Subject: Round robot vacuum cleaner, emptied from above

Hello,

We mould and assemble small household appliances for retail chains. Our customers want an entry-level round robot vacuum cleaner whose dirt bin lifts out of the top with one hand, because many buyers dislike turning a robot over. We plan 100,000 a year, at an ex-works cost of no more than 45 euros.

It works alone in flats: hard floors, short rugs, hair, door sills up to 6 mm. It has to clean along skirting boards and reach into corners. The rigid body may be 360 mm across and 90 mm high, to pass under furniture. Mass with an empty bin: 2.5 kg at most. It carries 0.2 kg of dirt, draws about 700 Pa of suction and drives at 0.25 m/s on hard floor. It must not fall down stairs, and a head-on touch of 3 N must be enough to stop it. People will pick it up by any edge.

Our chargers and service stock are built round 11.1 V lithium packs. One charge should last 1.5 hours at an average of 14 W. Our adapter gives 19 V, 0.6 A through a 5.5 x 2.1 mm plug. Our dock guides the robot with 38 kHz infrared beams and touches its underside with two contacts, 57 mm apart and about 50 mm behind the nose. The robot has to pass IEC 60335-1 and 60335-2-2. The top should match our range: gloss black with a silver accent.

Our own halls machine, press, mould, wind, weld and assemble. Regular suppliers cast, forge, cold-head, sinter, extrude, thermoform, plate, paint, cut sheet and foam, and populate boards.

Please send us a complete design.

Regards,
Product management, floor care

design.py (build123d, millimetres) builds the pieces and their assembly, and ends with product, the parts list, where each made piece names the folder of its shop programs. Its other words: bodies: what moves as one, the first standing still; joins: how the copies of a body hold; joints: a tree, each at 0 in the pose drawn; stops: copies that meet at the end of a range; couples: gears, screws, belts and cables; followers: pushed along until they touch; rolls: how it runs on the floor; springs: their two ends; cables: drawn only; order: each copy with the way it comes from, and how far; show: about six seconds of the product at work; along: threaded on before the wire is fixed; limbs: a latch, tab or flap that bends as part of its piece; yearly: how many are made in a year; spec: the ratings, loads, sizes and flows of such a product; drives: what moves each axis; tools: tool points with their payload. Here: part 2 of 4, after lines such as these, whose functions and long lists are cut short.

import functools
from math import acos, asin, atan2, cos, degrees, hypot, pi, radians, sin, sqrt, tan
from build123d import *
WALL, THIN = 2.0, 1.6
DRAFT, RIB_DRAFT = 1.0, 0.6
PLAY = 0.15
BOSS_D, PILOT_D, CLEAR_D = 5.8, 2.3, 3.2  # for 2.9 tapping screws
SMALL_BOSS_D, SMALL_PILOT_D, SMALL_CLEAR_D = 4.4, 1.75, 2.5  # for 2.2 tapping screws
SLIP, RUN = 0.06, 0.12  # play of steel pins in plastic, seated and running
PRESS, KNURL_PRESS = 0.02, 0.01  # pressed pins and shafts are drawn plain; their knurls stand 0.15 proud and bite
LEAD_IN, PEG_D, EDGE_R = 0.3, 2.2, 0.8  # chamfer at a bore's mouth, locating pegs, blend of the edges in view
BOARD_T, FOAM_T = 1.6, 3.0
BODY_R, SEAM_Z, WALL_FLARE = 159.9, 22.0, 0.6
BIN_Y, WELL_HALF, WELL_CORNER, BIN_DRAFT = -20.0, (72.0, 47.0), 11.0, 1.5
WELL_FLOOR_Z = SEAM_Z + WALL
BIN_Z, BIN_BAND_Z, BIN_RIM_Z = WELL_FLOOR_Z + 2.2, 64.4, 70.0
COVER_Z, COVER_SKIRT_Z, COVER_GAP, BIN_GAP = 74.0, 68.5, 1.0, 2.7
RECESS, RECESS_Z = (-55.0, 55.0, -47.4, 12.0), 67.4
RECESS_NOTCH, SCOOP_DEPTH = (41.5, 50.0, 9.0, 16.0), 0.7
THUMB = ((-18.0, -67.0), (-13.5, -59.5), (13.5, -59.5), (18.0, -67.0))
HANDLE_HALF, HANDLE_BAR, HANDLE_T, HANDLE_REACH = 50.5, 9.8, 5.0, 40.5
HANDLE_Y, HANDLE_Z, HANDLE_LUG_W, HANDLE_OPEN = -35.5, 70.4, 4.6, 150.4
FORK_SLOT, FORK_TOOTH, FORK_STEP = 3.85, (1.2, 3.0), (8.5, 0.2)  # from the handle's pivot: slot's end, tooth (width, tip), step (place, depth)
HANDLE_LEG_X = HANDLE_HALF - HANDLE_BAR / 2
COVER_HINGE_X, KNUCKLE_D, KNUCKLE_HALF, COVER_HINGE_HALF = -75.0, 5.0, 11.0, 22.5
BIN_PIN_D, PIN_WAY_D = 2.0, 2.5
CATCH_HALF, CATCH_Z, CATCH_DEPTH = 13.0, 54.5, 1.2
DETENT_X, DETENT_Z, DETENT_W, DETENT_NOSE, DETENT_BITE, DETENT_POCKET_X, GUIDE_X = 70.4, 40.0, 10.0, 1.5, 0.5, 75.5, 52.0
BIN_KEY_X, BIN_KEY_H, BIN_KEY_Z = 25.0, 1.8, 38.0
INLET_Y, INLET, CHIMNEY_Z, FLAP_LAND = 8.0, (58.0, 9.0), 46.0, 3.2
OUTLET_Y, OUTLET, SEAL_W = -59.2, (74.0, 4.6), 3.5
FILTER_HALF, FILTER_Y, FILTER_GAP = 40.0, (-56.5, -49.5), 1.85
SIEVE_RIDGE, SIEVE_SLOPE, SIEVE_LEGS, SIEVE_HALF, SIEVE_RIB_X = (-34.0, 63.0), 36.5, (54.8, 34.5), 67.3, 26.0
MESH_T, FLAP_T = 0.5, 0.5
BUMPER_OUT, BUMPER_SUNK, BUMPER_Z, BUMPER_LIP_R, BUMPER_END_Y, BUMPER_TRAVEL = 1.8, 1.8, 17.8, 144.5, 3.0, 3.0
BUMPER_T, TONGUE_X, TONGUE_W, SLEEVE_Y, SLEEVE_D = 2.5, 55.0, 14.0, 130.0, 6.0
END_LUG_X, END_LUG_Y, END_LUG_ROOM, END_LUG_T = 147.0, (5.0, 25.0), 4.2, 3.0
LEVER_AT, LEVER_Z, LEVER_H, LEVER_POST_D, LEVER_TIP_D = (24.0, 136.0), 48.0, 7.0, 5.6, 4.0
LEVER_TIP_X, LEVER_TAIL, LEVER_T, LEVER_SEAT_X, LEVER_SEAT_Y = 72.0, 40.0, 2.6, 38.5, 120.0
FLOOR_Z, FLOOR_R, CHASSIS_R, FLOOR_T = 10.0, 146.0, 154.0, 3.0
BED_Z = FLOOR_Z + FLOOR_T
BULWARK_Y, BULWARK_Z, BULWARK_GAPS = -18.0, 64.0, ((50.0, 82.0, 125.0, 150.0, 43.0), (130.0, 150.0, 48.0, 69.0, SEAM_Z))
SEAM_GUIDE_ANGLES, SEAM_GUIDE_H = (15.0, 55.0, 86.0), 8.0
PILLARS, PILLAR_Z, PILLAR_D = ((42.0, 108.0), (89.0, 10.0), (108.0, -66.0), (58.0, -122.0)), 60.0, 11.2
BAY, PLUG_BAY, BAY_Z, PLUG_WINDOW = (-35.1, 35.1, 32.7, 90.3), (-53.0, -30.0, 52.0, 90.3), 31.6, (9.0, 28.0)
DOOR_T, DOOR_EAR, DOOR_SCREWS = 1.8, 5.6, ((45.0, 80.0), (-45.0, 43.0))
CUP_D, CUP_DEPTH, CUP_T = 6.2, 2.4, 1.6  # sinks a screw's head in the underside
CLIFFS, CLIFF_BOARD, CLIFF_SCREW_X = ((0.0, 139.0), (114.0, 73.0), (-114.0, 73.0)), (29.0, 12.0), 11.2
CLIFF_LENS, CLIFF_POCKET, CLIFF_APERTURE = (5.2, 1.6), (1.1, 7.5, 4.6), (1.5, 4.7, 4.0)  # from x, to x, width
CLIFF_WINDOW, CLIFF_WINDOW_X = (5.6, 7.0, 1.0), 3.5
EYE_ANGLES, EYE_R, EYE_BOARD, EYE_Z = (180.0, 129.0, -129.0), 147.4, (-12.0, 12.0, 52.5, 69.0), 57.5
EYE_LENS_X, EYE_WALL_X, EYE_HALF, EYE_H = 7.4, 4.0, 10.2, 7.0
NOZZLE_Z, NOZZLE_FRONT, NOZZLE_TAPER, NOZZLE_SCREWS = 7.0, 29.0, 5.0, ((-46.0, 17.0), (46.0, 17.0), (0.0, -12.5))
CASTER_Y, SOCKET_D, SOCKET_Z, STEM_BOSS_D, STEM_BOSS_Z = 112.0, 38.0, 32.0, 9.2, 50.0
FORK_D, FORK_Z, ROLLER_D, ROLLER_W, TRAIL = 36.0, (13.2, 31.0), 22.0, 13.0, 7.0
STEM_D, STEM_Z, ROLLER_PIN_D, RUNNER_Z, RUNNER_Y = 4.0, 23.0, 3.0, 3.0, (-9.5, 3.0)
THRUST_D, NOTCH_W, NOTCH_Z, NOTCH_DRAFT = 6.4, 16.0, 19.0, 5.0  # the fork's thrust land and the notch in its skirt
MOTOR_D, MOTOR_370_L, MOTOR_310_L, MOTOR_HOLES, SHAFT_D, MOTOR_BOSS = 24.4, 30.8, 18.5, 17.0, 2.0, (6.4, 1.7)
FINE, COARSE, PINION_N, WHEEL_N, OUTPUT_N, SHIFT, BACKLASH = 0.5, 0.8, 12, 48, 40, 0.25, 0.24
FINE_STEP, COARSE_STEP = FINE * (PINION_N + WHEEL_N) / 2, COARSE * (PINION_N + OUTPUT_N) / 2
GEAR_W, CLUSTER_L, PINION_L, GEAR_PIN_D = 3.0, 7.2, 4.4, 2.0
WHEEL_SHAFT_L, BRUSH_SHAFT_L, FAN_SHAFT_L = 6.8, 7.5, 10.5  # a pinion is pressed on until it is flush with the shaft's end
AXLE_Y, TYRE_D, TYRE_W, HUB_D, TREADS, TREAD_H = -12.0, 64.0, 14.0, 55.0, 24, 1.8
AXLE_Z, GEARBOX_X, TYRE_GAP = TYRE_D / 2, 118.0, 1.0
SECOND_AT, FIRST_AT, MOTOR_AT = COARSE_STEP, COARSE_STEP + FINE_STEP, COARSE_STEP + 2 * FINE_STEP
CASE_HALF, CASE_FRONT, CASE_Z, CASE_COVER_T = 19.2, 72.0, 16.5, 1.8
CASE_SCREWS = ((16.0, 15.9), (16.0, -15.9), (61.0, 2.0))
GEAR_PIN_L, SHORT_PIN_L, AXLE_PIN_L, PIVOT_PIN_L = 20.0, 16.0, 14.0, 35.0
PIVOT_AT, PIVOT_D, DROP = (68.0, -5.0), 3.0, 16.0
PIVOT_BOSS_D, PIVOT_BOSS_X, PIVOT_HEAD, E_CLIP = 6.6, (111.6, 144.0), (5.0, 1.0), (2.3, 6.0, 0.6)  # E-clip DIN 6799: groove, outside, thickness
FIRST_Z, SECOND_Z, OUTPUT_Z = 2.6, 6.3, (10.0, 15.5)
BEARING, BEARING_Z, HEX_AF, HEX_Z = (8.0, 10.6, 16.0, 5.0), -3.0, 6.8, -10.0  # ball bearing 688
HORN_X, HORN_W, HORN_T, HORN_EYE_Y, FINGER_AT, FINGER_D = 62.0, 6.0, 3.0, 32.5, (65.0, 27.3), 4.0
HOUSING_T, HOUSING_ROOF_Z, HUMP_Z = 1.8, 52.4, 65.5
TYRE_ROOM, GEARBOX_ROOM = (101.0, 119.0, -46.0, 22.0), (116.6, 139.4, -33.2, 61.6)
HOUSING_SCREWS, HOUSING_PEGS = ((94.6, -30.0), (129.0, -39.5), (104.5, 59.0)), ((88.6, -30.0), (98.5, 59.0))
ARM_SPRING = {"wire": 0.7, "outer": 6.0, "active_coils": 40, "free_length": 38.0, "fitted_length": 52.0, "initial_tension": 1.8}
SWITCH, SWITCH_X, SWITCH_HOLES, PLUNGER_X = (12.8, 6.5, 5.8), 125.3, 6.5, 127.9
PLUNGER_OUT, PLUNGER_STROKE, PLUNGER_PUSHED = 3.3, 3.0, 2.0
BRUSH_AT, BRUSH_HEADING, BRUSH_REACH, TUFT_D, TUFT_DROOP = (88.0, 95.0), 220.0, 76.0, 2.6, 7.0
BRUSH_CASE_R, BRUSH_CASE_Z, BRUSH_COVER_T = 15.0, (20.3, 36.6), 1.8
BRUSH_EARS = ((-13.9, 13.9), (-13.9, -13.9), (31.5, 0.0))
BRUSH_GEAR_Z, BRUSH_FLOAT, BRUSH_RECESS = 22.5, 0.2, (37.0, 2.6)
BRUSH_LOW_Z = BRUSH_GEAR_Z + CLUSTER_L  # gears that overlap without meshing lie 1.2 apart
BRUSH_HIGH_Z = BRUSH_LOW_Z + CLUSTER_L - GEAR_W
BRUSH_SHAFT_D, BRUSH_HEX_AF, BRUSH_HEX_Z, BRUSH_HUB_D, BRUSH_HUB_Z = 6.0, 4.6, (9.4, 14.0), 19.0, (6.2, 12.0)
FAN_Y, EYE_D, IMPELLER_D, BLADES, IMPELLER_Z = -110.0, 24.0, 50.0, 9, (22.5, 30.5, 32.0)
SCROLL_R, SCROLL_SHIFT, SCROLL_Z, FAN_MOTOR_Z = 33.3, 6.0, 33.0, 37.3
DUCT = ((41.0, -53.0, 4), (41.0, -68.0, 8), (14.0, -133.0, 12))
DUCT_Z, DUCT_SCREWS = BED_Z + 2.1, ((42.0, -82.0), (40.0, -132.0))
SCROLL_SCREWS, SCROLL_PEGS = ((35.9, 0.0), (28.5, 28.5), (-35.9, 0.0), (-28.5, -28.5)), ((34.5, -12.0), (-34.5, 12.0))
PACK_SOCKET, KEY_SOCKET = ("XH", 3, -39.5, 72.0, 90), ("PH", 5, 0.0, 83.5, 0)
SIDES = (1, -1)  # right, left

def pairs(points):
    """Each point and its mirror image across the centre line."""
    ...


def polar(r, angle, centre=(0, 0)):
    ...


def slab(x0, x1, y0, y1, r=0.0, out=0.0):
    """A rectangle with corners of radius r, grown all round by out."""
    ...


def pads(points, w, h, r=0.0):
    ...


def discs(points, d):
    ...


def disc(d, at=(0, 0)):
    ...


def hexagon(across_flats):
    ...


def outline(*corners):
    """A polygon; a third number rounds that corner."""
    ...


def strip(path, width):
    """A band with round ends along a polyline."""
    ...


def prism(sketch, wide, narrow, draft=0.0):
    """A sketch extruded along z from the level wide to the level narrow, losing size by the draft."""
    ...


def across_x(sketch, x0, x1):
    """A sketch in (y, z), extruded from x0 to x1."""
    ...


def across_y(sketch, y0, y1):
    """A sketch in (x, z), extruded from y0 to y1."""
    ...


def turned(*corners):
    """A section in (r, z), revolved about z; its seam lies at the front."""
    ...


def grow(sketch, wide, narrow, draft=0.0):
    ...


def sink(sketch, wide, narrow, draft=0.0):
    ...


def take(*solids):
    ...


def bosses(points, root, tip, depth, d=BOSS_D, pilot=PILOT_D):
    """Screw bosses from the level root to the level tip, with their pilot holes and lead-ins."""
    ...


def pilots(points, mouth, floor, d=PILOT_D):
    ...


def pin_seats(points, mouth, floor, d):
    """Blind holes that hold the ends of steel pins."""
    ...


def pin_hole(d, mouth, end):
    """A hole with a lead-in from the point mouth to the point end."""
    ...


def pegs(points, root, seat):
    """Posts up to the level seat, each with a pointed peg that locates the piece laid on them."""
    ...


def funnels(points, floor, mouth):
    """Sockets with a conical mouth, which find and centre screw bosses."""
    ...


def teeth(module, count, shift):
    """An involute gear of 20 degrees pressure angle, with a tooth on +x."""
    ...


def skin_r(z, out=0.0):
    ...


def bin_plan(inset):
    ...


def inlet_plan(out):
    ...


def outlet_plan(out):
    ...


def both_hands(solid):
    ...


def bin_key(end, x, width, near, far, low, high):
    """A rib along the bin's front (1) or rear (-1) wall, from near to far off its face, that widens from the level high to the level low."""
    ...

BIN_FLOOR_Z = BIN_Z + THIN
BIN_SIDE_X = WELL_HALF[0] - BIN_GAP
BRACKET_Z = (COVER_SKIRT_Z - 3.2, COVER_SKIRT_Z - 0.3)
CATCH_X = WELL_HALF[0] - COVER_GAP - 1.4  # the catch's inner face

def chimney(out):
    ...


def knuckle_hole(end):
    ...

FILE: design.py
def make_bin():
    axis, (rear, front) = (COVER_HINGE_X, COVER_SKIRT_Z), FILTER_Y
    with BuildPart() as tub:
        grow(bin_plan(BIN_GAP), BIN_BAND_Z, BIN_Z, BIN_DRAFT)
        grow(bin_plan(BIN_GAP), BIN_BAND_Z, BIN_RIM_Z, RIB_DRAFT)
        # hinge: two knuckles on brackets
        knuckle = disc(KNUCKLE_D, axis) + slab(COVER_HINGE_X, -BIN_SIDE_X + 1, *BRACKET_Z)
        add([across_y(knuckle, BIN_Y + end * (KNUCKLE_HALF + PLAY), BIN_Y + end * COVER_HINGE_HALF) for end in SIDES])
        take(*[knuckle_hole(end) for end in SIDES])
        # barb for the cover's catch
        barb = outline(
            (BIN_SIDE_X - 1, CATCH_Z), (CATCH_X + CATCH_DEPTH, CATCH_Z), (CATCH_X + CATCH_DEPTH, CATCH_Z + 0.5), (BIN_SIDE_X - 1, CATCH_Z + 4.6)
        )
        add(across_y(barb, BIN_Y - 6, BIN_Y + 6))
        # a bead on each side for the well's detents
        crest, z = DETENT_X - DETENT_NOSE + DETENT_BITE, DETENT_Z - DETENT_BITE - 0.05
        bead = outline((crest - 1.5, z + 1.5), (crest, z), (crest, z - 0.4), (crest - 1.5, z - 3))
        add(both_hands(across_y(bead, BIN_Y - DETENT_W / 2, BIN_Y + DETENT_W / 2)))
        # two ribs on the rear wall key the bin in its well
        add(both_hands(bin_key(-1, BIN_KEY_X, 2.6, -0.5, BIN_KEY_H, BIN_BAND_Z, BIN_Z)))
        sink(bin_plan(BIN_GAP + THIN - 0.1), BIN_RIM_Z, BIN_FLOOR_Z, BIN_DRAFT)
        # inlet chimney, with a land for the flap
        add(chimney(THIN))
        add(Pos(0, FLAP_LAND - THIN) * chimney(THIN))
        take(chimney(0))
        # rails for the filter, and the outlet behind it
        for side in SIDES:
            x = side * (FILTER_HALF + FILTER_GAP)
            grow(slab(x, x + side * 2.2, BIN_Y - WELL_HALF[1] + BIN_GAP + 1.1, front + 0.6), BIN_FLOOR_Z, BIN_RIM_Z, RIB_DRAFT)
            grow(pads([(x - side * 1.1, rear - 1.1)], 6.6, 2.0), BIN_FLOOR_Z, BIN_RIM_Z, RIB_DRAFT)
            grow(
                pads([(x - side * 1.1, front + 1.1)], 6.6, 2.0) + slab(x, x + side * 2.2, front - 1, front + 1), BIN_FLOOR_Z, RECESS_Z - THIN - 0.5,
                RIB_DRAFT
            )
        sink(outlet_plan(0), BIN_Z - 1, BIN_FLOOR_Z + 1)
        # ribs that carry the prefilter
        grow(pads(pairs([(BIN_SIDE_X - 3.6, BIN_Y - 6), (BIN_SIDE_X - 3.6, BIN_Y + 30)]), 5.0, 1.9), BIN_FLOOR_Z, SIEVE_RIDGE[1] - WALL, RIB_DRAFT)
        foot = SIEVE_RIDGE[0] - SIEVE_LEGS[1] * cos(radians(2 * SIEVE_SLOPE)) - PLAY
        grow(pads(pairs([(BIN_SIDE_X - 4.5, foot - THIN / 2)]), 6.0, THIN), BIN_FLOOR_Z, BIN_FLOOR_Z + 6, RIB_DRAFT)
    return tub.part


def catch_window():
    return across_x(slab(BIN_Y - 6.3, BIN_Y + 6.3, CATCH_Z - 0.05, CATCH_Z + 4.2), CATCH_X - 0.5, CATCH_X + 5)


def make_bin_cover():
    axis, pivot, under = (COVER_HINGE_X, COVER_SKIRT_Z), (HANDLE_Y, HANDLE_Z), COVER_Z - WALL
    with BuildPart() as cover:
        grow(bin_plan(COVER_GAP), COVER_SKIRT_Z, COVER_Z, DRAFT)
        fillet(cover.edges().group_by(Axis.Z)[-1], 1.2)
        sink(bin_plan(COVER_GAP + 1.4), COVER_SKIRT_Z, under, DRAFT)
        # recess for the handle, with two lugs, and a thumb scoop
        grow(slab(*RECESS, 8, THIN), under, RECESS_Z - THIN, DRAFT)
        sink(slab(*RECESS, 8), COVER_Z, RECESS_Z, DRAFT)
        fillet(cover.faces().sort_by(Axis.Z)[-1].inner_wires()[0].edges(), EDGE_R)
        take(*both_hands(prism(slab(*RECESS_NOTCH, 0.5), COVER_Z - SCOOP_DEPTH, COVER_Z + 1)))
        lug = disc(HANDLE_T, pivot) + slab(HANDLE_Y - HANDLE_T / 2, HANDLE_Y + HANDLE_T / 2, RECESS_Z - 0.5, HANDLE_Z)
        add([across_x(lug, x - HANDLE_LUG_W / 2, x + HANDLE_LUG_W / 2) for x in (HANDLE_LEG_X, -HANDLE_LEG_X)])
        take(across_x(disc(BIN_PIN_D - KNURL_PRESS, pivot), -RECESS[1] - 3, RECESS[1] + 3))
        take(*[across_x(disc(PIN_WAY_D, pivot), side * (RECESS[1] + 3), side * WELL_HALF[0]) for side in SIDES])
        sink(outline(*THUMB), COVER_Z - SCOOP_DEPTH, COVER_Z + 1)
        # middle knuckle
        knuckle = disc(KNUCKLE_D, axis) + slab(COVER_HINGE_X - KNUCKLE_D / 2, -CATCH_X - 0.5, COVER_SKIRT_Z, under)
        knuckle -= disc(BIN_PIN_D + RUN, axis)
        add(across_y(knuckle, BIN_Y - KNUCKLE_HALF + PLAY, BIN_Y + KNUCKLE_HALF - PLAY))
        # catch: a springy tab with a window and a finger lip
        foot = CATCH_Z - 3.5
        tab = outline(
            (CATCH_X, COVER_SKIRT_Z), (CATCH_X + 1.4, COVER_SKIRT_Z), (CATCH_X + 1.5, foot + 1.5), (CATCH_X + 6, foot + 1.5), (CATCH_X + 6, foot),
            (CATCH_X + 0.8, foot), (CATCH_X + 0.17, foot + 1.2)
        )
        add(across_y(tab, BIN_Y - CATCH_HALF, BIN_Y + CATCH_HALF))
        take(catch_window())
    return cover.part


def make_handle():
    """A U with forked ends, about its pivot. Pushed past upright, it folds back until its legs lie on the edge of the recess."""
    half = HANDLE_T / 2
    u = lambda inset: outline(
        (-HANDLE_HALF + inset, -20), (HANDLE_HALF - inset, -20), (HANDLE_HALF - inset, HANDLE_REACH - inset, 11.5 - inset),
        (-HANDLE_HALF + inset, HANDLE_REACH - inset, 11.5 - inset)
    )
    with BuildPart() as handle:
        grow(u(0), -half, half, DRAFT)
        sink(u(HANDLE_BAR - 0.1), half, -half, DRAFT)
        fillet(handle.edges().group_by(Axis.Z)[-1], 0.8)
        add(across_x(strip([(0, 0), (60, 0)], HANDLE_T + 0.4), -60, 60), mode=Mode.INTERSECT)
        sink(slab(-60, 60, -10, FORK_STEP[0]), half - FORK_STEP[1], half + 1)
        legs, (tooth, tip) = pairs([(HANDLE_LEG_X, 0)]), FORK_TOOTH
        forks = pads(legs, HANDLE_LUG_W + 2 * PLAY + 0.1, 2 * FORK_SLOT) - pads([(x, tip + 1) for x, _ in legs], tooth, 2)
        sink(forks, half + 0.1, -half - 0.1, RIB_DRAFT)
        take(across_x(disc(BIN_PIN_D + RUN), -60, 60))
        # cored from below
        sink((u(3.2) - u(HANDLE_BAR - 3.2)) & slab(-60, 60, FORK_STEP[0] + WALL, 60), -half, -half + 2.2)
    return handle.part


def make_cover_gasket():
    opening = bin_plan(BIN_GAP + 4) - slab(-FILTER_HALF - 5, FILTER_HALF + 5, -80, FILTER_Y[0] + 1.5)
    with BuildPart() as gasket:
        grow(bin_plan(BIN_GAP) - opening, 0, FOAM_T)
    return gasket.part


def port_gasket(plan):
    """Soft polyurethane foam, 5 kPa at the 27 % that the seated bin squeezes it: the two push up with 5 N, against the detents' 7"""
    with BuildPart() as gasket:
        grow(plan(SEAL_W) - plan(0), 0, FOAM_T)
    return gasket.part


def make_inlet_gasket():
    return port_gasket(inlet_plan)


def make_outlet_gasket():
    return port_gasket(outlet_plan)


def make_flap():
    """Soft rubber, glued along its front edge: about 100 Pa of suction lift it, and it falls shut on the dirt."""
    with BuildPart() as flap:
        half = INLET[1] / 2
        grow(slab(-INLET[0] / 2 - THIN, INLET[0] / 2 + THIN, INLET_Y - half - THIN, INLET_Y + half + FLAP_LAND, 4), CHIMNEY_Z, CHIMNEY_Z + FLAP_T)
    return flap.part


# The prefilter is a roof with its ridge along x: one leg lies level over the dirt, the other leans before the filter.
SIEVE_PLACE = Pos(0, *SIEVE_RIDGE) * Rot(SIEVE_SLOPE, 0, 0)


def roof(drop):
    """All that lies under the prefilter's outer faces, lowered by drop."""
    z, run = -drop / cos(radians(SIEVE_SLOPE)), 90
    eaves = z - run * tan(radians(SIEVE_SLOPE))
    return across_x(outline((0, z), (run, eaves), (run, eaves - 20), (-run, eaves - 20), (-run, eaves)), -100, 100)


def make_prefilter_frame():
    top, apron = (leg * cos(radians(SIEVE_SLOPE)) for leg in SIEVE_LEGS)
    plan = outline(
        (SIEVE_HALF, 0), (SIEVE_HALF, top, 7), (-SIEVE_HALF, top, 7), (-SIEVE_HALF, 0), (-SIEVE_HALF + 0.9, -apron, 2), (SIEVE_HALF - 0.9, -apron, 2)
    )
    bays = [(-SIEVE_HALF + 8, -SIEVE_RIB_X - 2.2), (-SIEVE_RIB_X + 2.2, SIEVE_RIB_X - 2.2), (SIEVE_RIB_X + 2.2, SIEVE_HALF - 8)]
    plan -= [slab(*bay, *span, 2) for bay in bays for span in ((3, top - 4), (-apron + 3.5, -3))]
    with BuildPart() as frame:
        add(prism(plan, -50, 5) & (roof(0) - roof(WALL)))
        # two finger grips, which the cover holds down
        grips = prism(pads(pairs([(SIEVE_HALF - 4, top / 2)]), 2.2, 20), -30, 5, RIB_DRAFT)
        add((grips & roof(SIEVE_RIDGE[1] - COVER_Z + WALL + 0.3)) - roof(1))
    return frame.part


def mesh(leg):
    """Polyester mesh under one leg of the frame, against which the air presses it."""
    with BuildPart() as cloth:
        grow(slab(-SIEVE_HALF + 5.5, SIEVE_HALF - 5.5, 2.2, leg - 0.5, 2), -WALL, -WALL - MESH_T)
    return cloth.part


def make_top_mesh():
    return mesh(SIEVE_LEGS[0])


def make_apron_mesh():
    return mesh(SIEVE_LEGS[1])


FILTER_H, FILTER_T = BIN_RIM_Z - BIN_FLOOR_Z, FILTER_Y[1] - FILTER_Y[0]
FILTER_PLACE = Pos(0, FILTER_Y[1], BIN_FLOOR_Z + FILTER_H / 2) * Rot(90, 0, 0)


def make_filter_frame():
    with BuildPart() as frame:
        grow(pads([(0, 0)], 2 * FILTER_HALF, FILTER_H, 1.2), 0, FILTER_T, RIB_DRAFT)
        sink(pads([(0, 0)], 2 * FILTER_HALF - 3, FILTER_H - 3, 0.5), 0, FILTER_T - 1.2, RIB_DRAFT)
        sink(pads([(0, 0)], 2 * FILTER_HALF - 7, FILTER_H - 7, 1), 0, FILTER_T + 1)
    return frame.part


def make_filter_gasket():
    """A foam strip on each side of the frame, so that no air slips past it along the rails"""
    with BuildPart() as gasket:
        grow(pads([(0, 0)], FILTER_T - 0.6, FILTER_H), 0, FOAM_T)
    return gasket.part


def make_pleat_pack():
    """0.014 m2 of electret fleece, 30 Pa at 5.3 cm/s: the fan's 700 Pa draw 4.9 l/s, which is 9.5 m/s in the nozzle's neck and the chimney."""
    folds, half, deep = 72, FILTER_HALF - 1.6, FILTER_T - 1.2
    ridge = [(-half + 2 * half * k / folds, (deep - 1.0) * (k % 2)) for k in range(folds + 1)]
    with BuildPart() as pack:
        add(across_y(outline(*ridge, *[(x, z + 1.0) for x, z in ridge[::-1]]), -FILTER_H / 2 + 1.6, FILTER_H / 2 - 1.6))
    return pack.part


# Motors and gears. A motor's face is z = 0 and its shaft points up.

MOTOR_SCREWS = [(0, MOTOR_HOLES / 2), (0, -MOTOR_HOLES / 2)]


def can(length, thread):
    with BuildPart() as motor:
        add(turned((0, -length), (MOTOR_D / 2, -length, 0.6), (MOTOR_D / 2, 0, 0.8), (0, 0)))
        grow(disc(MOTOR_BOSS[0]), 0, MOTOR_BOSS[1])
        grow(disc(MOTOR_BOSS[0]), -length, -length - 1)
        grow(pads([(0, 9), (0, -9)], 2, 0.5), -length, -length - 2.5)  # terminals
        sink(discs(MOTOR_SCREWS, thread), 0, -3.5)
        sink(disc(SHAFT_D + 0.04), MOTOR_BOSS[1], -length - 1)
    return motor.part


def shaft(length, out):
    with BuildPart() as rotor:
        add(turned((0, -length), (SHAFT_D / 2, -length), (SHAFT_D / 2, out - 0.3), (SHAFT_D / 2 - 0.3, out), (0, out)))
    return rotor.part


def make_wheel_motor():
    back = -MOTOR_370_L - 1
    with BuildPart() as motor:
        add(can(MOTOR_370_L, 3))
        # encoder board on the terminals, with its Hall sensor and socket
        grow(disc(MOTOR_D - 1) - disc(MOTOR_BOSS[0] - 1), back, back - 1.2)
        grow(pads([(-8.5, 0)], 1.6, 4), back - 1.2, back - 4.4)
        grow(pads([(9, 0)], 3.4, 10), back - 1.2, back - 6)
    return motor.part


def make_wheel_rotor():
    with BuildPart() as rotor:
        add(shaft(MOTOR_370_L + 5.6, WHEEL_SHAFT_L))
        grow(disc(13), -MOTOR_370_L - 2.8, -MOTOR_370_L - 5.6)  # the encoder's magnet
    return rotor.part


def make_fan_motor():
    return can(MOTOR_370_L, 3)


def make_fan_rotor():
    return shaft(MOTOR_370_L, FAN_SHAFT_L)


def make_brush_motor():
    return can(MOTOR_310_L, 2)


def make_brush_rotor():
    return shaft(MOTOR_310_L, BRUSH_SHAFT_L)


def make_pinion():
    with BuildPart() as pinion:
        grow(teeth(FINE, PINION_N, SHIFT), 0, PINION_L)
        take(*[pin_hole(SHAFT_D - PRESS, (0, 0, mouth), (0, 0, PINION_L / 2)) for mouth in (0, PINION_L)])
    return pinion.part


def cluster(module, length):
    with BuildPart() as gear:
        grow(teeth(FINE, WHEEL_N, -SHIFT), 0, GEAR_W)
        grow(teeth(module, PINION_N, SHIFT), GEAR_W, length)
        sink(disc(19.6) - disc(12.4), 0, 1.2)
        sink(disc(GEAR_PIN_D + RUN), 0, length)
    return gear.part


def make_first_gear():
    return cluster(FINE, CLUSTER_L)


def make_second_gear():
    return cluster(COARSE, CASE_Z - 0.3 - SECOND_Z)


def make_output_gear():
    """The last gear and the axle in one: a journal for the bearing, a hexagon for the wheel, a bore for the cover's pin."""
    (low, high), (journal, inner, _, width) = OUTPUT_Z, BEARING
    with BuildPart() as gear:
        grow(teeth(COARSE, OUTPUT_N, -SHIFT), low, high)
        sink(disc(25), high, low + 2.6, DRAFT)
        grow(disc(inner - 0.1), low, BEARING_Z + width, DRAFT)
        add(turned(
            (0, BEARING_Z + width), (journal / 2 + 0.02, BEARING_Z + width), (journal / 2 + 0.02, BEARING_Z + 0.3),
            (journal / 2 - 0.2, BEARING_Z), (0, BEARING_Z)
        ))
        grow(hexagon(HEX_AF - 0.1), BEARING_Z, HEX_Z + 0.2, RIB_DRAFT)
        sink(disc(PIVOT_D + RUN + 0.16), high, GEAR_PIN_L - AXLE_PIN_L - 0.2, RIB_DRAFT)
        sink(disc(PIVOT_D - 0.6), high, 1.0, RIB_DRAFT)
        pilots([(0, 0)], HEX_Z + 0.2, -0.6)
    return gear.part


# Wheel modules

PIVOT = (AXLE_Y + PIVOT_AT[0], AXLE_Z + PIVOT_AT[1])  # y, z
HUB_Z = (-TYRE_GAP - 0.5 - TYRE_W, -TYRE_GAP - 0.5)
GEAR_PINS = [(SECOND_AT, 0), (FIRST_AT, 0)]


def gearbox(side):
    """The frame of the right (1) or left (-1) gearbox."""
    return Plane((side * GEARBOX_X, AXLE_Y, AXLE_Z), (0, 1, 0), (side, 0, 0)).location


def case_plan(inset):
    rear, half, front = -CASE_HALF + inset, CASE_HALF - inset, CASE_FRONT - inset
    return outline((0, -half), (front, -half, 12 - inset), (front, half, 4 - inset), (0, half)) + disc(-2 * rear)


def make_right_gear_case():
    (_, _, outer, width), seat = BEARING, BEARING_Z
    with BuildPart() as case:
        grow(case_plan(0), CASE_Z, 0, RIB_DRAFT)
        sink(case_plan(THIN), CASE_Z, WALL, RIB_DRAFT)
        # bearing seat with its shoulder, and eight crush ribs that take up the moulding's scatter
        grow(disc(outer + 4), 0, seat - 1.5, DRAFT)
        take(turned(
            (0, WALL), (outer / 2 + 0.5, WALL), (outer / 2 + 0.2, WALL - 0.3), (outer / 2 + 0.12, seat), (outer / 2 - 1.3, seat),
            (outer / 2 - 1.3, seat - 2), (0, seat - 2)
        ))
        rib = turned((0, seat), (0.9, seat), (0.9, seat + width - 0.7), (0.6, seat + width - 0.2), (0, seat + width - 0.2))
        add([Rot(0, 0, k * 45) * Pos(0, outer / 2 + 0.86) * rib for k in range(8)])
        # seats for the gear pins
        grow(disc(4.1, (SECOND_AT, 0)), WALL, SECOND_Z - PLAY, RIB_DRAFT)
        grow(disc(4.1, (FIRST_AT, 0)), WALL, FIRST_Z - PLAY)
        grow(discs(GEAR_PINS, 4.2), 0, -1.1)
        for pin, gear in zip(GEAR_PINS, (SECOND_Z, FIRST_Z)):
            pin_seats([pin], gear - PLAY, 0, GEAR_PIN_D)
        # motor face
        sink(disc(MOTOR_BOSS[0] + 0.1, (MOTOR_AT, 0)) + discs([(MOTOR_AT, y) for _, y in MOTOR_SCREWS], CLEAR_D), 0, WALL)
        # pivot tube and screw bosses
        grow(disc(7, PIVOT_AT), WALL, CASE_Z, RIB_DRAFT)
        grow(disc(6, PIVOT_AT), 0, -1.1)
        sink(disc(PIVOT_D + RUN, PIVOT_AT), -2, WALL)
        sink(disc(PIVOT_D + 0.5, PIVOT_AT), CASE_Z, WALL, RIB_DRAFT)
        bosses(CASE_SCREWS, WALL, CASE_Z, 12, SMALL_BOSS_D, SMALL_PILOT_D)
    return case.part


def make_right_gear_cover():
    top, eye = CASE_Z + CASE_COVER_T, (HORN_X + 2.4, HORN_EYE_Y)
    with BuildPart() as cover:
        horn = outline(
            (HORN_X - 12, 4.5), (HORN_X + HORN_W + 3, 4.5), (HORN_X + HORN_W, HORN_EYE_Y + 3.5, 2), (HORN_X, HORN_EYE_Y + 3.5, 0.5),
            (HORN_X, CASE_HALF - 2)
        )
        grow(case_plan(0), CASE_Z, top)
        grow(horn, CASE_Z, CASE_Z + HORN_T)
        # lip inside the case's wall, open at the pivot tube and bosses
        lip = (case_plan(THIN + 0.1) - case_plan(THIN + 1.1)) - discs(CASE_SCREWS, SMALL_BOSS_D + 0.6) - disc(8, PIVOT_AT)
        grow(lip, CASE_Z, CASE_Z - 0.8)
        # finger for the drop switch
        grow(disc(FINGER_D, FINGER_AT), CASE_Z, PLUNGER_X - GEARBOX_X - 2.5, RIB_DRAFT)
        grow(disc(7), CASE_Z, OUTPUT_Z[0] + 2.6 + PLAY, DRAFT)
        grow(disc(4.4, (FIRST_AT, 0)), CASE_Z, FIRST_Z + CLUSTER_L + PLAY, DRAFT)
        grow(disc(6, PIVOT_AT), top, GEARBOX_ROOM[1] - GEARBOX_X - 0.3, DRAFT)
        grow(discs(GEAR_PINS, 4.4) + disc(5.6), top, GEAR_PIN_L + 1.1, DRAFT)
        for pin, mouth, d in (
            (GEAR_PINS[0], CASE_Z, GEAR_PIN_D), (GEAR_PINS[1], FIRST_Z + CLUSTER_L, GEAR_PIN_D), ((0, 0), OUTPUT_Z[0] + 2.6, PIVOT_D)
        ):
            pin_seats([pin], mouth, GEAR_PIN_L + 0.1, d)
        sink(disc(PIVOT_D + RUN, PIVOT_AT) + discs(CASE_SCREWS, SMALL_CLEAR_D) + disc(1.8, eye), 0, top + 5)
    return cover.part


def make_left_gear_case():
    return mirror(make_right_gear_case(), Plane.XZ)


def make_left_gear_cover():
    return mirror(make_right_gear_cover(), Plane.XZ)


TYRE_KEYS, TYRE_KEY_D = [polar(HUB_D / 2 + 0.7, 30 + k * 60) for k in range(6)], 3.2


def make_hub():
    inner, outer = HUB_Z
    web = HEX_Z - WALL
    with BuildPart() as hub:
        grow(disc(HUB_D), inner, outer, RIB_DRAFT)
        sink(disc(HUB_D - 2 * THIN - 0.3), outer, HEX_Z, RIB_DRAFT)
        sink(disc(HUB_D - 2 * THIN - 0.4), inner, web, DRAFT)
        add(turned((0, HEX_Z), (6.2, HEX_Z), (6.1, BEARING_Z - 0.6), (5.2, BEARING_Z - 0.6), (5.2, BEARING_Z), (0, BEARING_Z)))
        for k in range(3):
            add(Rot(0, 0, 30 + k * 60) * prism(pads([(0, 0)], HUB_D - 2, 1.3), HEX_Z, HEX_Z + 3, DRAFT))
        sink(hexagon(HEX_AF + 0.05), BEARING_Z, HEX_Z, RIB_DRAFT)
        sink(disc(CLEAR_D), inner, HEX_Z)
        # six notches that key the tyre
        sink(discs(TYRE_KEYS, TYRE_KEY_D), inner, inner + 3, DRAFT)
    return hub.part


def make_tyre():
    """Two staggered rows of blocks in soft TPE, 50 Shore A, moulded over the hub."""
    (inner, outer), middle = HUB_Z, sum(HUB_Z) / 2
    r, pitch = TYRE_D / 2, 360 / TREADS
    row = lambda start: disc(TYRE_D) - [
        outline(*[
            polar(at, start + (k + 0.5) * pitch + way * wide)
            for at, way, wide in ((r - TREAD_H, -1, 2.4), (r + 1, -1, 3.4), (r + 1, 1, 3.4), (r - TREAD_H, 1, 2.4))
        ])
        for k in range(TREADS)
    ]
    with BuildPart() as tyre:
        grow(row(0), middle, outer)
        grow(row(pitch / 2), middle, inner)
        sink(disc(HUB_D), inner, outer, RIB_DRAFT)
        grow(discs(TYRE_KEYS, TYRE_KEY_D), inner, inner + 3, DRAFT)
    return tyre.part


def dropped(x, y):
    """Where a point of the gearbox lies at full drop, as (y, z)."""
    dx, dy = x - PIVOT_AT[0], y - PIVOT_AT[1]
    return polar(hypot(dx, dy), degrees(atan2(dy, dx)) + DROP, PIVOT)


ROOF_TOP_Z = HOUSING_ROOF_Z + HOUSING_T
HORN_STOP_Y = PIVOT[0] - (PIVOT_AT[0] - HORN_X) / cos(radians(DROP)) - (ROOF_TOP_Z - PIVOT[1]) * tan(radians(DROP))
SWITCH_FACE_Y = dropped(*FINGER_AT)[0] - FINGER_D / 2 + PLUNGER_PUSHED - PLUNGER_OUT
SPRING_X, SPRING_Z = GEARBOX_X + CASE_Z + HORN_T / 2, AXLE_Z + HORN_EYE_Y
SPRING_Y = (AXLE_Y + HORN_X - ARM_SPRING["fitted_length"], AXLE_Y + HORN_X)


def module_plan(out):
    return slab(*TYRE_ROOM, 3, out) + slab(*GEARBOX_ROOM, 3, out)


def housing_room(out):
    """The room for tyre and gearbox, grown by out."""
    reach, low = TYRE_D / 2 + 6 + out, AXLE_Z + 4 + out / 2
    arch = outline(
        (AXLE_Y - reach, 0), (AXLE_Y + reach, 0), (AXLE_Y + reach, low), (AXLE_Y + 15 + out / 2, HUMP_Z + out + 2.2, 10 + out),
        (AXLE_Y - 15 - out / 2, HUMP_Z + out + 2.2, 10 + out), (AXLE_Y - reach, low)
    )
    with BuildPart() as room:
        add(prism(slab(*TYRE_ROOM, 3, out), SEAM_Z, HUMP_Z + out, RIB_DRAFT) & across_x(arch, 0, BODY_R))
        grow(slab(*GEARBOX_ROOM, 3, out), SEAM_Z, HOUSING_ROOF_Z + out, RIB_DRAFT)
    return room.part


def motor_notch():
    y, half = AXLE_Y + MOTOR_AT - 0.7, MOTOR_D / 2 + 1.3
    return across_x(
        outline((y - half - 0.3, BED_Z + 1.2), (y + half + 0.3, BED_Z + 1.2), (y + half, AXLE_Z + half, 11), (y - half, AXLE_Z + half, 11)),
        GEARBOX_ROOM[0] - 4, GEARBOX_ROOM[0] + 1.5
    )


def pivot_holes():
    """In the inner and the outer boss, each with its lead-in outside."""
    middle = (sum(PIVOT_BOSS_X) / 2, *PIVOT)
    return [pin_hole(PIVOT_D + SLIP, (x + out, *PIVOT), middle) for x, out in zip(PIVOT_BOSS_X, (-0.05, 0.05))]


def make_right_wheel_housing():
    with BuildPart() as housing:
        add(housing_room(HOUSING_T))
        # three ears for the screws, two of them with a hole for a peg of the chassis
        inner, rear = TYRE_ROOM[0] - 1.4, HOUSING_SCREWS[1]
        ears = [strip([peg, (x, peg[1])], 7.6) for peg, x in zip(HOUSING_PEGS, (inner, GEARBOX_ROOM[0] - 1.1))]
        ears = strip([rear, (rear[0], rear[1] + 5)], 7.6) + ears
        grow(ears - discs(HOUSING_SCREWS, CLEAR_D) - discs(HOUSING_PEGS, PEG_D + PLAY), SEAM_Z, SEAM_Z + WALL)
        # a boss on each wall carries the pivot pin over 4.6 and 5
        (y, z), r = PIVOT, PIVOT_BOSS_D / 2
        boss = disc(PIVOT_BOSS_D, PIVOT) + outline((y - r - 0.1, SEAM_Z), (y + r + 0.1, SEAM_Z), (y + r, z), (y - r, z))
        add(across_x(boss, PIVOT_BOSS_X[0] - 0.1, PIVOT_BOSS_X[1] + 0.1) & prism(slab(*PIVOT_BOSS_X, 0, BODY_R, out=0.05), SEAM_Z, AXLE_Z, RIB_DRAFT))
        take(housing_room(0), motor_notch())
        # the pad that carries the robot's weight, and the slot whose rear end stops the horn
        grow(slab(GEARBOX_ROOM[1] - 10, GEARBOX_ROOM[1] + 0.3, AXLE_Y + 2, AXLE_Y + 5), HOUSING_ROOF_Z, AXLE_Z + CASE_HALF)
        sink(
            slab(
                SPRING_X - HORN_T / 2 - 0.7, SPRING_X + HORN_T / 2 + 0.7, HORN_STOP_Y, GEARBOX_ROOM[3] - 2
            ) + slab(PLUNGER_X - 3.2, SPRING_X, SWITCH_FACE_Y + 0.2, GEARBOX_ROOM[3] - 2),
            HOUSING_ROOF_Z - 0.5, ROOF_TOP_Z + 1
        )
        # the spring's eye and two pegs for the drop switch
        grow(slab(SPRING_X - 1.2, SPRING_X + 1.2, SPRING_Y[0] - 8, SPRING_Y[0] + 0.07), ROOF_TOP_Z, SPRING_Z + 3.5, RIB_DRAFT)
        take(across_x(disc(1.8, (SPRING_Y[0] - 2.4, SPRING_Z)), SPRING_X - 2, SPRING_X + 2))
        grow(discs([(SWITCH_X + way * SWITCH_HOLES / 2, SWITCH_FACE_Y - 5) for way in SIDES], 1.85), ROOF_TOP_Z, ROOF_TOP_Z + SWITCH[2] - 0.5)
        take(*pivot_holes())
    return housing.part


def make_left_wheel_housing():
    return mirror(make_right_wheel_housing(), Plane.YZ)


def make_drop_switch():
    """Bought long-stroke microswitch, lying flat about its middle, with its face at y = 0."""
    w, depth, t = SWITCH
    with BuildPart() as switch:
        grow(slab(-w / 2, w / 2, -depth, 0), -t / 2, t / 2)
        grow(pads([(k * 5.08, -depth - 1.5) for k in (-1, 0, 1)], 0.9, 3), -0.25, 0.25)
        sink(discs([(way * SWITCH_HOLES / 2, -5) for way in SIDES], 2.05), -t, t)
        sink(slab(PLUNGER_X - SWITCH_X - 0.85, PLUNGER_X - SWITCH_X + 0.85, -3.9, 0), -1.55, 1.55)
    return switch.part


def make_drop_plunger():
    with BuildPart() as plunger:
        grow(slab(PLUNGER_X - SWITCH_X - 0.8, PLUNGER_X - SWITCH_X + 0.8, -3.9 + PLUNGER_STROKE, PLUNGER_OUT), -1.5, 1.5)
    return plunger.part


# Side brushes

BRUSH_PINS = [polar(FINE_STEP, 30), polar(FINE_STEP, -30)]  # the low gear's, the high gear's
BRUSH_EAR_Z = BRUSH_CASE_Z[1] - WALL
BRUSH_MOTOR_Z = BRUSH_CASE_Z[1] + BRUSH_COVER_T
BRUSH_PIN_Z = BRUSH_CASE_Z[1] + 0.5 - SHORT_PIN_L


def brush_drive(side):
    return Pos(side * BRUSH_AT[0], BRUSH_AT[1]) * Rot(0, 0, 90 + side * (BRUSH_HEADING - 90))


def brush_plan(inset):
    return Sketch([Face(Wire.make_polygon([(0, 0), *BRUSH_PINS[::-1]]).offset_2d(BRUSH_CASE_R - inset))])


def eared_plan():
    return brush_plan(0) + [strip([(x, y), (x * 0.6, y * 0.6)], 7.4) for x, y in BRUSH_EARS] - discs(BRUSH_EARS, CLEAR_D)

def make_brush_case():
    low, top = BRUSH_CASE_Z
    with BuildPart() as case:
        grow(brush_plan(0), BRUSH_EAR_Z, low, DRAFT)
        grow(eared_plan(), BRUSH_EAR_Z, top)
        sink(brush_plan(THIN - 0.1), top, low + THIN, DRAFT)
        # the output's long bearing, and seats for the gear pins
        grow(disc(BRUSH_SHAFT_D + 3.6), low, BRUSH_HEX_Z[1] + BRUSH_FLOAT, DRAFT)
        grow(disc(BRUSH_SHAFT_D + 3.6), low + THIN, BRUSH_GEAR_Z)
        sink(disc(BRUSH_SHAFT_D + 0.25), BRUSH_GEAR_Z, BRUSH_HEX_Z[1], RIB_DRAFT)
        for pin, gear in zip(BRUSH_PINS, (BRUSH_LOW_Z, BRUSH_HIGH_Z)):
            grow(disc(4.1, pin), low + THIN, gear - CLUSTER_L, RIB_DRAFT)
            pin_seats([pin], gear - CLUSTER_L, BRUSH_PIN_Z, GEAR_PIN_D)
        grow(discs(BRUSH_PINS, 4.4), low, BRUSH_PIN_Z - 1.4)
    return case.part


def make_brush_cover():
    under = BRUSH_CASE_Z[1]
    with BuildPart() as cover:
        grow(eared_plan(), under, BRUSH_MOTOR_Z)
        grow(brush_plan(THIN + 0.1) - brush_plan(THIN + 1.1), under, under - 1.2)
        for pin, gear in zip(BRUSH_PINS, (BRUSH_LOW_Z, BRUSH_HIGH_Z)):
            grow(disc(4.2, pin), under, gear + BRUSH_FLOAT, RIB_DRAFT)
            pin_seats([pin], gear, under + 0.7, GEAR_PIN_D)
        sink(disc(MOTOR_BOSS[0] + 0.1) + discs(MOTOR_SCREWS, 2.2), under - 1, BRUSH_MOTOR_Z)
    return cover.part


def make_brush_gear():
    low, high = BRUSH_HEX_Z
    with BuildPart() as gear:
        grow(teeth(FINE, WHEEL_N, -SHIFT), BRUSH_GEAR_Z, BRUSH_GEAR_Z + GEAR_W)
        grow(disc(BRUSH_SHAFT_D + 0.1), BRUSH_GEAR_Z, high, RIB_DRAFT)
        grow(hexagon(BRUSH_HEX_AF), high, low + 0.1, RIB_DRAFT)
        sink(disc(2.8), BRUSH_GEAR_Z + GEAR_W, low + 7.5)
        pilots([(0, 0)], low + 0.1, low + 6.4, SMALL_PILOT_D)
    return gear.part


TUFT_ROOT_R, SLEEVE_END_R, TUFT_NECK, TUFT_TIP = 6.5, 17.0, 12.0, (8.0, 1.1)
TUFT_Z = TUFT_TIP[1] / 2 + 0.1 + (BRUSH_REACH - TUFT_ROOT_R) * sin(radians(TUFT_DROOP))


def tuft_place(k):
    """Along the brush's arm k: z runs outward and a little down."""
    return Rot(0, 0, k * 120) * Pos(TUFT_ROOT_R, 0, TUFT_Z) * Rot(0, 90 + TUFT_DROOP, 0)


def make_brush_hub():
    """Soft polyurethane, half sunk in the underside: its arms fold over a rug's hem or a sill."""
    (low, high), (seat, top) = BRUSH_HUB_Z, BRUSH_HEX_Z
    r = BRUSH_HUB_D / 2
    with BuildPart() as hub:
        add(turned(
            (0, top), (4.3, top), (4.4, high), (r, high, 1.5), (r + 0.1, low), (r - 1.3, low), (r - 1.4, high - THIN), (4.4, high - THIN),
            (4.3, low + 1.7), (0, low + 1.7)
        ))
        for k in range(3):
            sleeve = outline((4, low), (SLEEVE_END_R, low - 0.5), (SLEEVE_END_R, high - 1.9), (r, high - 0.8), (4, high - 0.8))
            sides = prism(slab(r - 0.9, 30, -2.5, 2.5), low - 1, high, DRAFT) + prism(slab(0, r - 0.5, -2.45, 2.45), high, low - 1, DRAFT)
            add(Rot(0, 0, k * 120) * (across_y(sleeve, -4, 4) & sides))
            take(tuft_place(k) * prism(disc(TUFT_D), 0, 20))
        sink(hexagon(BRUSH_HEX_AF + 0.1), top, seat, RIB_DRAFT)
        sink(disc(SMALL_CLEAR_D), low, seat)
    return hub.part


def make_tuft():
    """A bundle of nylon bristles that fans out to its tip."""
    with BuildPart() as tuft:
        grow(disc(TUFT_D), 0, TUFT_NECK)
        with BuildSketch(Plane.XY.offset(TUFT_NECK)):
            Circle(TUFT_D / 2)
        with BuildSketch(Plane.XY.offset(BRUSH_REACH - TUFT_ROOT_R)):
            Ellipse(TUFT_TIP[1] / 2, TUFT_TIP[0] / 2)
        loft()
    return tuft.part


# Fan, about its axis

DUCT_TOP_Z, SCROLL_PLATE_R = SEAM_Z - 0.3, SCROLL_R + SCROLL_SHIFT + 1.2


def duct_plan(out):
    corners = [*DUCT, *[(-x, y, r) for x, y, r in DUCT[::-1]]]
    plan = outline(*[(x, y - FAN_Y, r) for x, y, r in corners])
    return Sketch([Face(plan.face().outer_wire().offset_2d(out))]) if out else plan


def scroll_plate():
    return disc(2 * SCROLL_PLATE_R) + discs(SCROLL_SCREWS, 7.6)


def make_fan_duct():
    """A tray, open below, that leads from the bin's outlet to the impeller's eye; the twin scroll stands on it."""
    under, ears = DUCT_TOP_Z - WALL, [(x, y - FAN_Y) for x, y in pairs(DUCT_SCREWS)]
    with BuildPart() as duct:
        grow(duct_plan(0) + scroll_plate() + [strip([(x, y), (x / 2, y / 2)], 8) for x, y in ears], under, DUCT_TOP_Z)
        grow(duct_plan(0), under, DUCT_Z, DRAFT)
        sink(duct_plan(-THIN), DUCT_Z, under, DRAFT)
        for way in SIDES:
            centre = (0, way * SCROLL_SHIFT)
            wall = prism(
                disc(2 * SCROLL_R + 1.9, centre), DUCT_TOP_Z, SCROLL_Z, RIB_DRAFT
            ) - prism(disc(2 * SCROLL_R - 1.6, centre), SCROLL_Z, DUCT_TOP_Z, RIB_DRAFT)
            add(wall & prism(slab(0, way * 60, -60, 60), DUCT_TOP_Z, SCROLL_Z, DRAFT))
        bosses(SCROLL_SCREWS, DUCT_TOP_Z, SCROLL_Z, 11)
        pegs(SCROLL_PEGS, DUCT_TOP_Z, SCROLL_Z)
        # a socket under each ear finds its boss on the chassis
        grow(discs(ears, BOSS_D + 3.2), DUCT_TOP_Z, under - 1.2, DRAFT)
        funnels(ears, under, under - 1.2)
        # a neck that rises through the well's floor and carries the bin's seal
        grow(Pos(0, -FAN_Y) * outlet_plan(SEAL_W), DUCT_TOP_Z, WELL_FLOOR_Z)
        sink(Pos(0, -FAN_Y) * outlet_plan(0), under, WELL_FLOOR_Z, RIB_DRAFT)
        sink(disc(EYE_D) + discs(ears, CLEAR_D), under, DUCT_TOP_Z)
    return duct.part


def make_duct_gasket():
    with BuildPart() as gasket:
        grow(duct_plan(1.2) - duct_plan(-THIN - 1.2), 0, FOAM_T)
    return gasket.part


def make_fan_cover():
    seat, r = FAN_MOTOR_Z - WALL, MOTOR_D / 2
    with BuildPart() as cover:
        grow(scroll_plate() - discs(SCROLL_SCREWS, CLEAR_D) - discs(SCROLL_PEGS, PEG_D + PLAY), SCROLL_Z, SCROLL_Z + WALL)
        add(turned(
            (0, SCROLL_Z), (r + 2.2, SCROLL_Z), (r + 1.9, FAN_MOTOR_Z + 8), (r + 0.3, FAN_MOTOR_Z + 8), (r + 0.15, FAN_MOTOR_Z), (0, FAN_MOTOR_Z)
        ))
        sink(disc(MOTOR_D), SCROLL_Z, seat)
        sink(disc(MOTOR_BOSS[0] + 0.1) + discs(MOTOR_SCREWS, CLEAR_D), seat, FAN_MOTOR_Z)
    return cover.part


def make_impeller():
    """Backward-curved blades under a disc; it turns anticlockwise seen from above."""
    tips, under, top = IMPELLER_Z
    r = IMPELLER_D / 2
    spine = Wire([Edge.make_three_point_arc(polar(EYE_D / 2 - 1.5, 0), polar(r - 7, -28), polar(r - 0.8, -50))])
    blade = prism(Sketch([Face(spine.offset_2d(0.6))]), under, tips, RIB_DRAFT)
    with BuildPart() as impeller:
        grow(disc(IMPELLER_D), under, top)
        add([Rot(0, 0, k * 360 / BLADES) * blade for k in range(BLADES)])
        # the hub's blind bore stops on the shaft's end
        floor = FAN_MOTOR_Z - FAN_SHAFT_L
        add(turned((0, floor - 1.4), (2.4, floor - 1.4), (3.0, under), (2.7, top + 2), (0, top + 2)))
        take(pin_hole(SHAFT_D - PRESS, (0, 0, top + 2), (0, 0, floor)))
    return impeller.part


# Caster, about its swivel

ROLLER_AT = (-TRAIL, ROLLER_D / 2)  # y, z
CHEEK_X = ROLLER_W / 2 + 0.6  # leaves room for the roller's gate mark


def roller_hole():
    return pin_hole(ROLLER_PIN_D - PRESS, (CHEEK_X + 2.45, *ROLLER_AT), (-CHEEK_X - 3, *ROLLER_AT))


def skirt_notch():
    """The trailing roller's way through the rear of the fork's skirt"""
    return prism(pads([(0, -FORK_D / 2)], NOTCH_W, 12), FORK_Z[0], NOTCH_Z, NOTCH_DRAFT)


def make_caster_fork():
    (low, top), r, land = FORK_Z, FORK_D / 2, THRUST_D / 2
    with BuildPart() as fork:
        add(turned(
            (r - THIN, low), (r, low), (r - 0.3, top, 3), (land + 0.2, top), (land, SOCKET_Z), (0, SOCKET_Z), (0, STEM_Z), (4.3, STEM_Z),
            (4.5, top - WALL), (r - THIN - 0.3, top - WALL, 1.2)
        ))
        take(skirt_notch())
        # The cheeks are runners: they lift the nose up a sill and hand it to the roller 3 below the top, for a push of 1.1 x the caster's load.
        cheek = outline((-r, top - 1), (-r, low), (RUNNER_Y[0], RUNNER_Z, 4), (RUNNER_Y[1], RUNNER_Z, 4), (r, low), (r, top - 1))
        for side in SIDES:
            blade = prism(slab(side * (CHEEK_X - 0.25), side * (CHEEK_X + 2.6), -20, 20), top - WALL, 0, RIB_DRAFT)
            add(blade & across_x(cheek, -20, 20) & prism(disc(FORK_D - 1.6), 0, top))
        take(roller_hole())
        grip = (STEM_D - PRESS) / 2
        take(turned((0, STEM_Z), (grip + 0.1, STEM_Z), (grip, STEM_Z + 1.6), (grip, SOCKET_Z - 1.6), (grip + 0.1, SOCKET_Z), (0, SOCKET_Z)))
    return fork.part


def make_caster_roller():
    half, r = ROLLER_W / 2, ROLLER_D / 2
    with BuildPart() as roller:
        with BuildSketch(Plane.YZ):
            with BuildLine():
                crown = ThreePointArc((r - 1.5, -half), (r, 0), (r - 1.5, half))
                Polyline(crown @ 1, (ROLLER_PIN_D / 2 + RUN / 2, half), (ROLLER_PIN_D / 2 + RUN / 2, -half), crown @ 0)
            make_face()
        revolve(axis=Axis.Z)
        take(*[turned((3.2, way * half), (3.4, way * 1.0), (r - 3.3, way * 1.0), (r - 3.1, way * half)) for way in SIDES])
    return roller.part


# A wire ring on the stem springs open above the chassis' boss; a pull squeezes it into its groove, so the caster comes out for cleaning.
CLIP = (3.2, 4.5, 0.4)  # groove, outside, wire
CLIP_Z, STEM_TOP_Z = STEM_BOSS_Z - 0.1, STEM_BOSS_Z + 2.4


def make_caster_stem():
    r, groove = STEM_D / 2, CLIP[0] / 2
    with BuildPart() as stem:
        add(turned(
            (0, STEM_Z), (r - 0.4, STEM_Z), (r, STEM_Z + 0.4), (r, CLIP_Z), (groove, CLIP_Z), (groove, CLIP_Z + CLIP[2] + 0.05),
            (r, CLIP_Z + CLIP[2] + 0.05), (r, STEM_TOP_Z - 0.4), (r - 0.4, STEM_TOP_Z), (0, STEM_TOP_Z)
        ))
    return stem.part


# Chassis and what lies under it


def dish(out, top):
    knee = FLOOR_Z + CHASSIS_R - FLOOR_R
    return turned(
        (0, FLOOR_Z - out), (FLOOR_R + 0.41 * out, FLOOR_Z - out), (CHASSIS_R + out, knee - 0.41 * out), (CHASSIS_R + out + 0.02 * (top - knee), top),
        (0, top)
    )


def door_plan(out):
    x0, x1, y0, y1 = BAY
    (x, y), (_, rear) = DOOR_SCREWS
    return slab(x0 - 2.4, x1 + 2.4, y0 - 2.4, y1 + 1.4, 2, out) + [
        slab(0, x + DOOR_EAR, y - 6, y + 6, 4, out), slab(PLUG_BAY[0] - 2.4, 0, rear - 6, y1 + 1.4, 4, out)
    ]


CUP_OUT_D, CUP_H = CUP_D + 3, CUP_DEPTH + CUP_T


def cups(points, face):
    """Screw seats sunk into an underside at the level face."""
    grow(discs(points, CUP_OUT_D), face + 1, face + CUP_H)
    sink(discs(points, CUP_D), face, face + CUP_DEPTH)
    sink(discs(points, CLEAR_D), face, face + CUP_H)


def hollows(out):
    """What opens to the underside, grown by out: battery bay, door's rebate, caster socket, pillars, tongue and lug pockets, brush recesses."""
    low = FLOOR_Z + (0.5 if out else 0)
    pocket = slab(TONGUE_X - TONGUE_W / 2 - 0.7, TONGUE_X + TONGUE_W / 2 + 0.7, SLEEVE_Y - 10.5, BODY_R + 10, 2, out)
    pocket += slab(END_LUG_X - END_LUG_ROOM, BODY_R + 10, END_LUG_Y[0] - BUMPER_TRAVEL - 1.5, 70, 2, out)
    pockets = prism(pocket + pocket.mirror(Plane.YZ), low, SEAM_Z - WALL + out, DRAFT)
    pockets += prism(discs(pairs([BRUSH_AT]), BRUSH_RECESS[0] + 2 * out), low, FLOOR_Z + BRUSH_RECESS[1] + out, DRAFT)
    return [
        prism(slab(*BAY, 1, out), low, BAY_Z + out, DRAFT),
        prism(slab(*PLUG_BAY, 1, out), low, BAY_Z + out, DRAFT),
        prism(discs(DOOR_SCREWS, CUP_OUT_D + 0.4 + 2 * out), low, FLOOR_Z + CUP_H + out, DRAFT),
        prism(door_plan(PLAY + out), low, FLOOR_Z + DOOR_T + out),
        prism(disc(SOCKET_D + 2 * out, (0, CASTER_Y)), low, SOCKET_Z + out, DRAFT),
        prism(discs(pairs(PILLARS), PILLAR_D - 3.2 + 1.6 * out), low, PILLAR_Z - 3 + out, RIB_DRAFT),
        pockets & dish(-0.5, SEAM_Z + 1) if out else pockets,
    ]


def plug_window():
    """The main board's battery header looks through the bay's roof, with a finger's room at each end of its plug once the pack is out."""
    return prism(pads([(PACK_SOCKET[2] - 0.5, PACK_SOCKET[3])], *PLUG_WINDOW, 1), BAY_Z - 0.5, BAY_Z + WALL + 1)


def nozzle_mouth(out):
    return inlet_plan((WELL_FLOOR_Z - NOZZLE_Z) * tan(radians(NOZZLE_TAPER)) + out)


BRUSH_BOSSES = pairs([tuple((brush_drive(1) * Pos(*ear)).position)[:2] for ear in BRUSH_EARS])
CLIFF_SCREWS = [(x + way * CLIFF_SCREW_X, y) for x, y in CLIFFS for way in SIDES]
CLIFF_WINDOWS = [(x + way * CLIFF_WINDOW_X, y - CLIFF_LENS[1]) for x, y in CLIFFS for way in SIDES]
LEVER_SEATS = pairs([(LEVER_SEAT_X, LEVER_SEAT_Y)])
LEVER_POST_Z = LEVER_Z + LEVER_H / 2 + 0.2


def cliff_pair(inner, outer, width):
    """A rectangle on each side of every cliff sensor's middle."""
    return pads([(x + way * (inner + outer) / 2, y - CLIFF_LENS[1]) for x, y in CLIFFS for way in SIDES], outer - inner, width, 0.5)


def eye_seat():
    """Two grooved posts for a sensor board and two walls that part its three lenses; then its groove and the notches that it looks through."""
    (_, half, bottom, _), face, top = EYE_BOARD, -EYE_R - BOARD_T, BULWARK_Z - 0.5
    ribs = pads(pairs([(half + 0.6, face + 0.5)]), 4.4, 6.6) + pads(pairs([(EYE_WALL_X, face - 1.5)]), 2.3, 3.4)
    groove = slab(-half, half, face, -EYE_R, out=0.25)
    spans = ((-EYE_HALF, -EYE_WALL_X - 0.7), (-EYE_WALL_X + 0.7, EYE_WALL_X - 0.7), (EYE_WALL_X + 0.7, EYE_HALF))
    notches = [prism(slab(*span, face, -BODY_R), BULWARK_Z + 0.1, EYE_Z - EYE_H / 2, RIB_DRAFT) for span in spans]
    mouth = prism(slab(-half, half, face, -EYE_R, out=0.25 + LEAD_IN), top, top - 2 * LEAD_IN, 35)
    return prism(ribs, FLOOR_Z + 1, top, RIB_DRAFT) & dish(-1, BULWARK_Z), [prism(groove, top, bottom, RIB_DRAFT), mouth, *notches]


def seam_guide():
    """A tapered rib on the chassis' rim, which leads the top shell's wall to its place."""
    inner, r, top = CHASSIS_R + 0.5, skin_r(SEAM_Z, -WALL - PLAY), SEAM_Z + SEAM_GUIDE_H
    section = outline((-inner, SEAM_Z), (-r, SEAM_Z), (-r + 0.05, SEAM_Z + 2), (-inner - 1.5, top), (-inner - 0.2, top))
    return across_x(section, -2, 2) & prism(slab(-THIN / 2, THIN / 2, -BODY_R, 0), SEAM_Z, top, RIB_DRAFT)
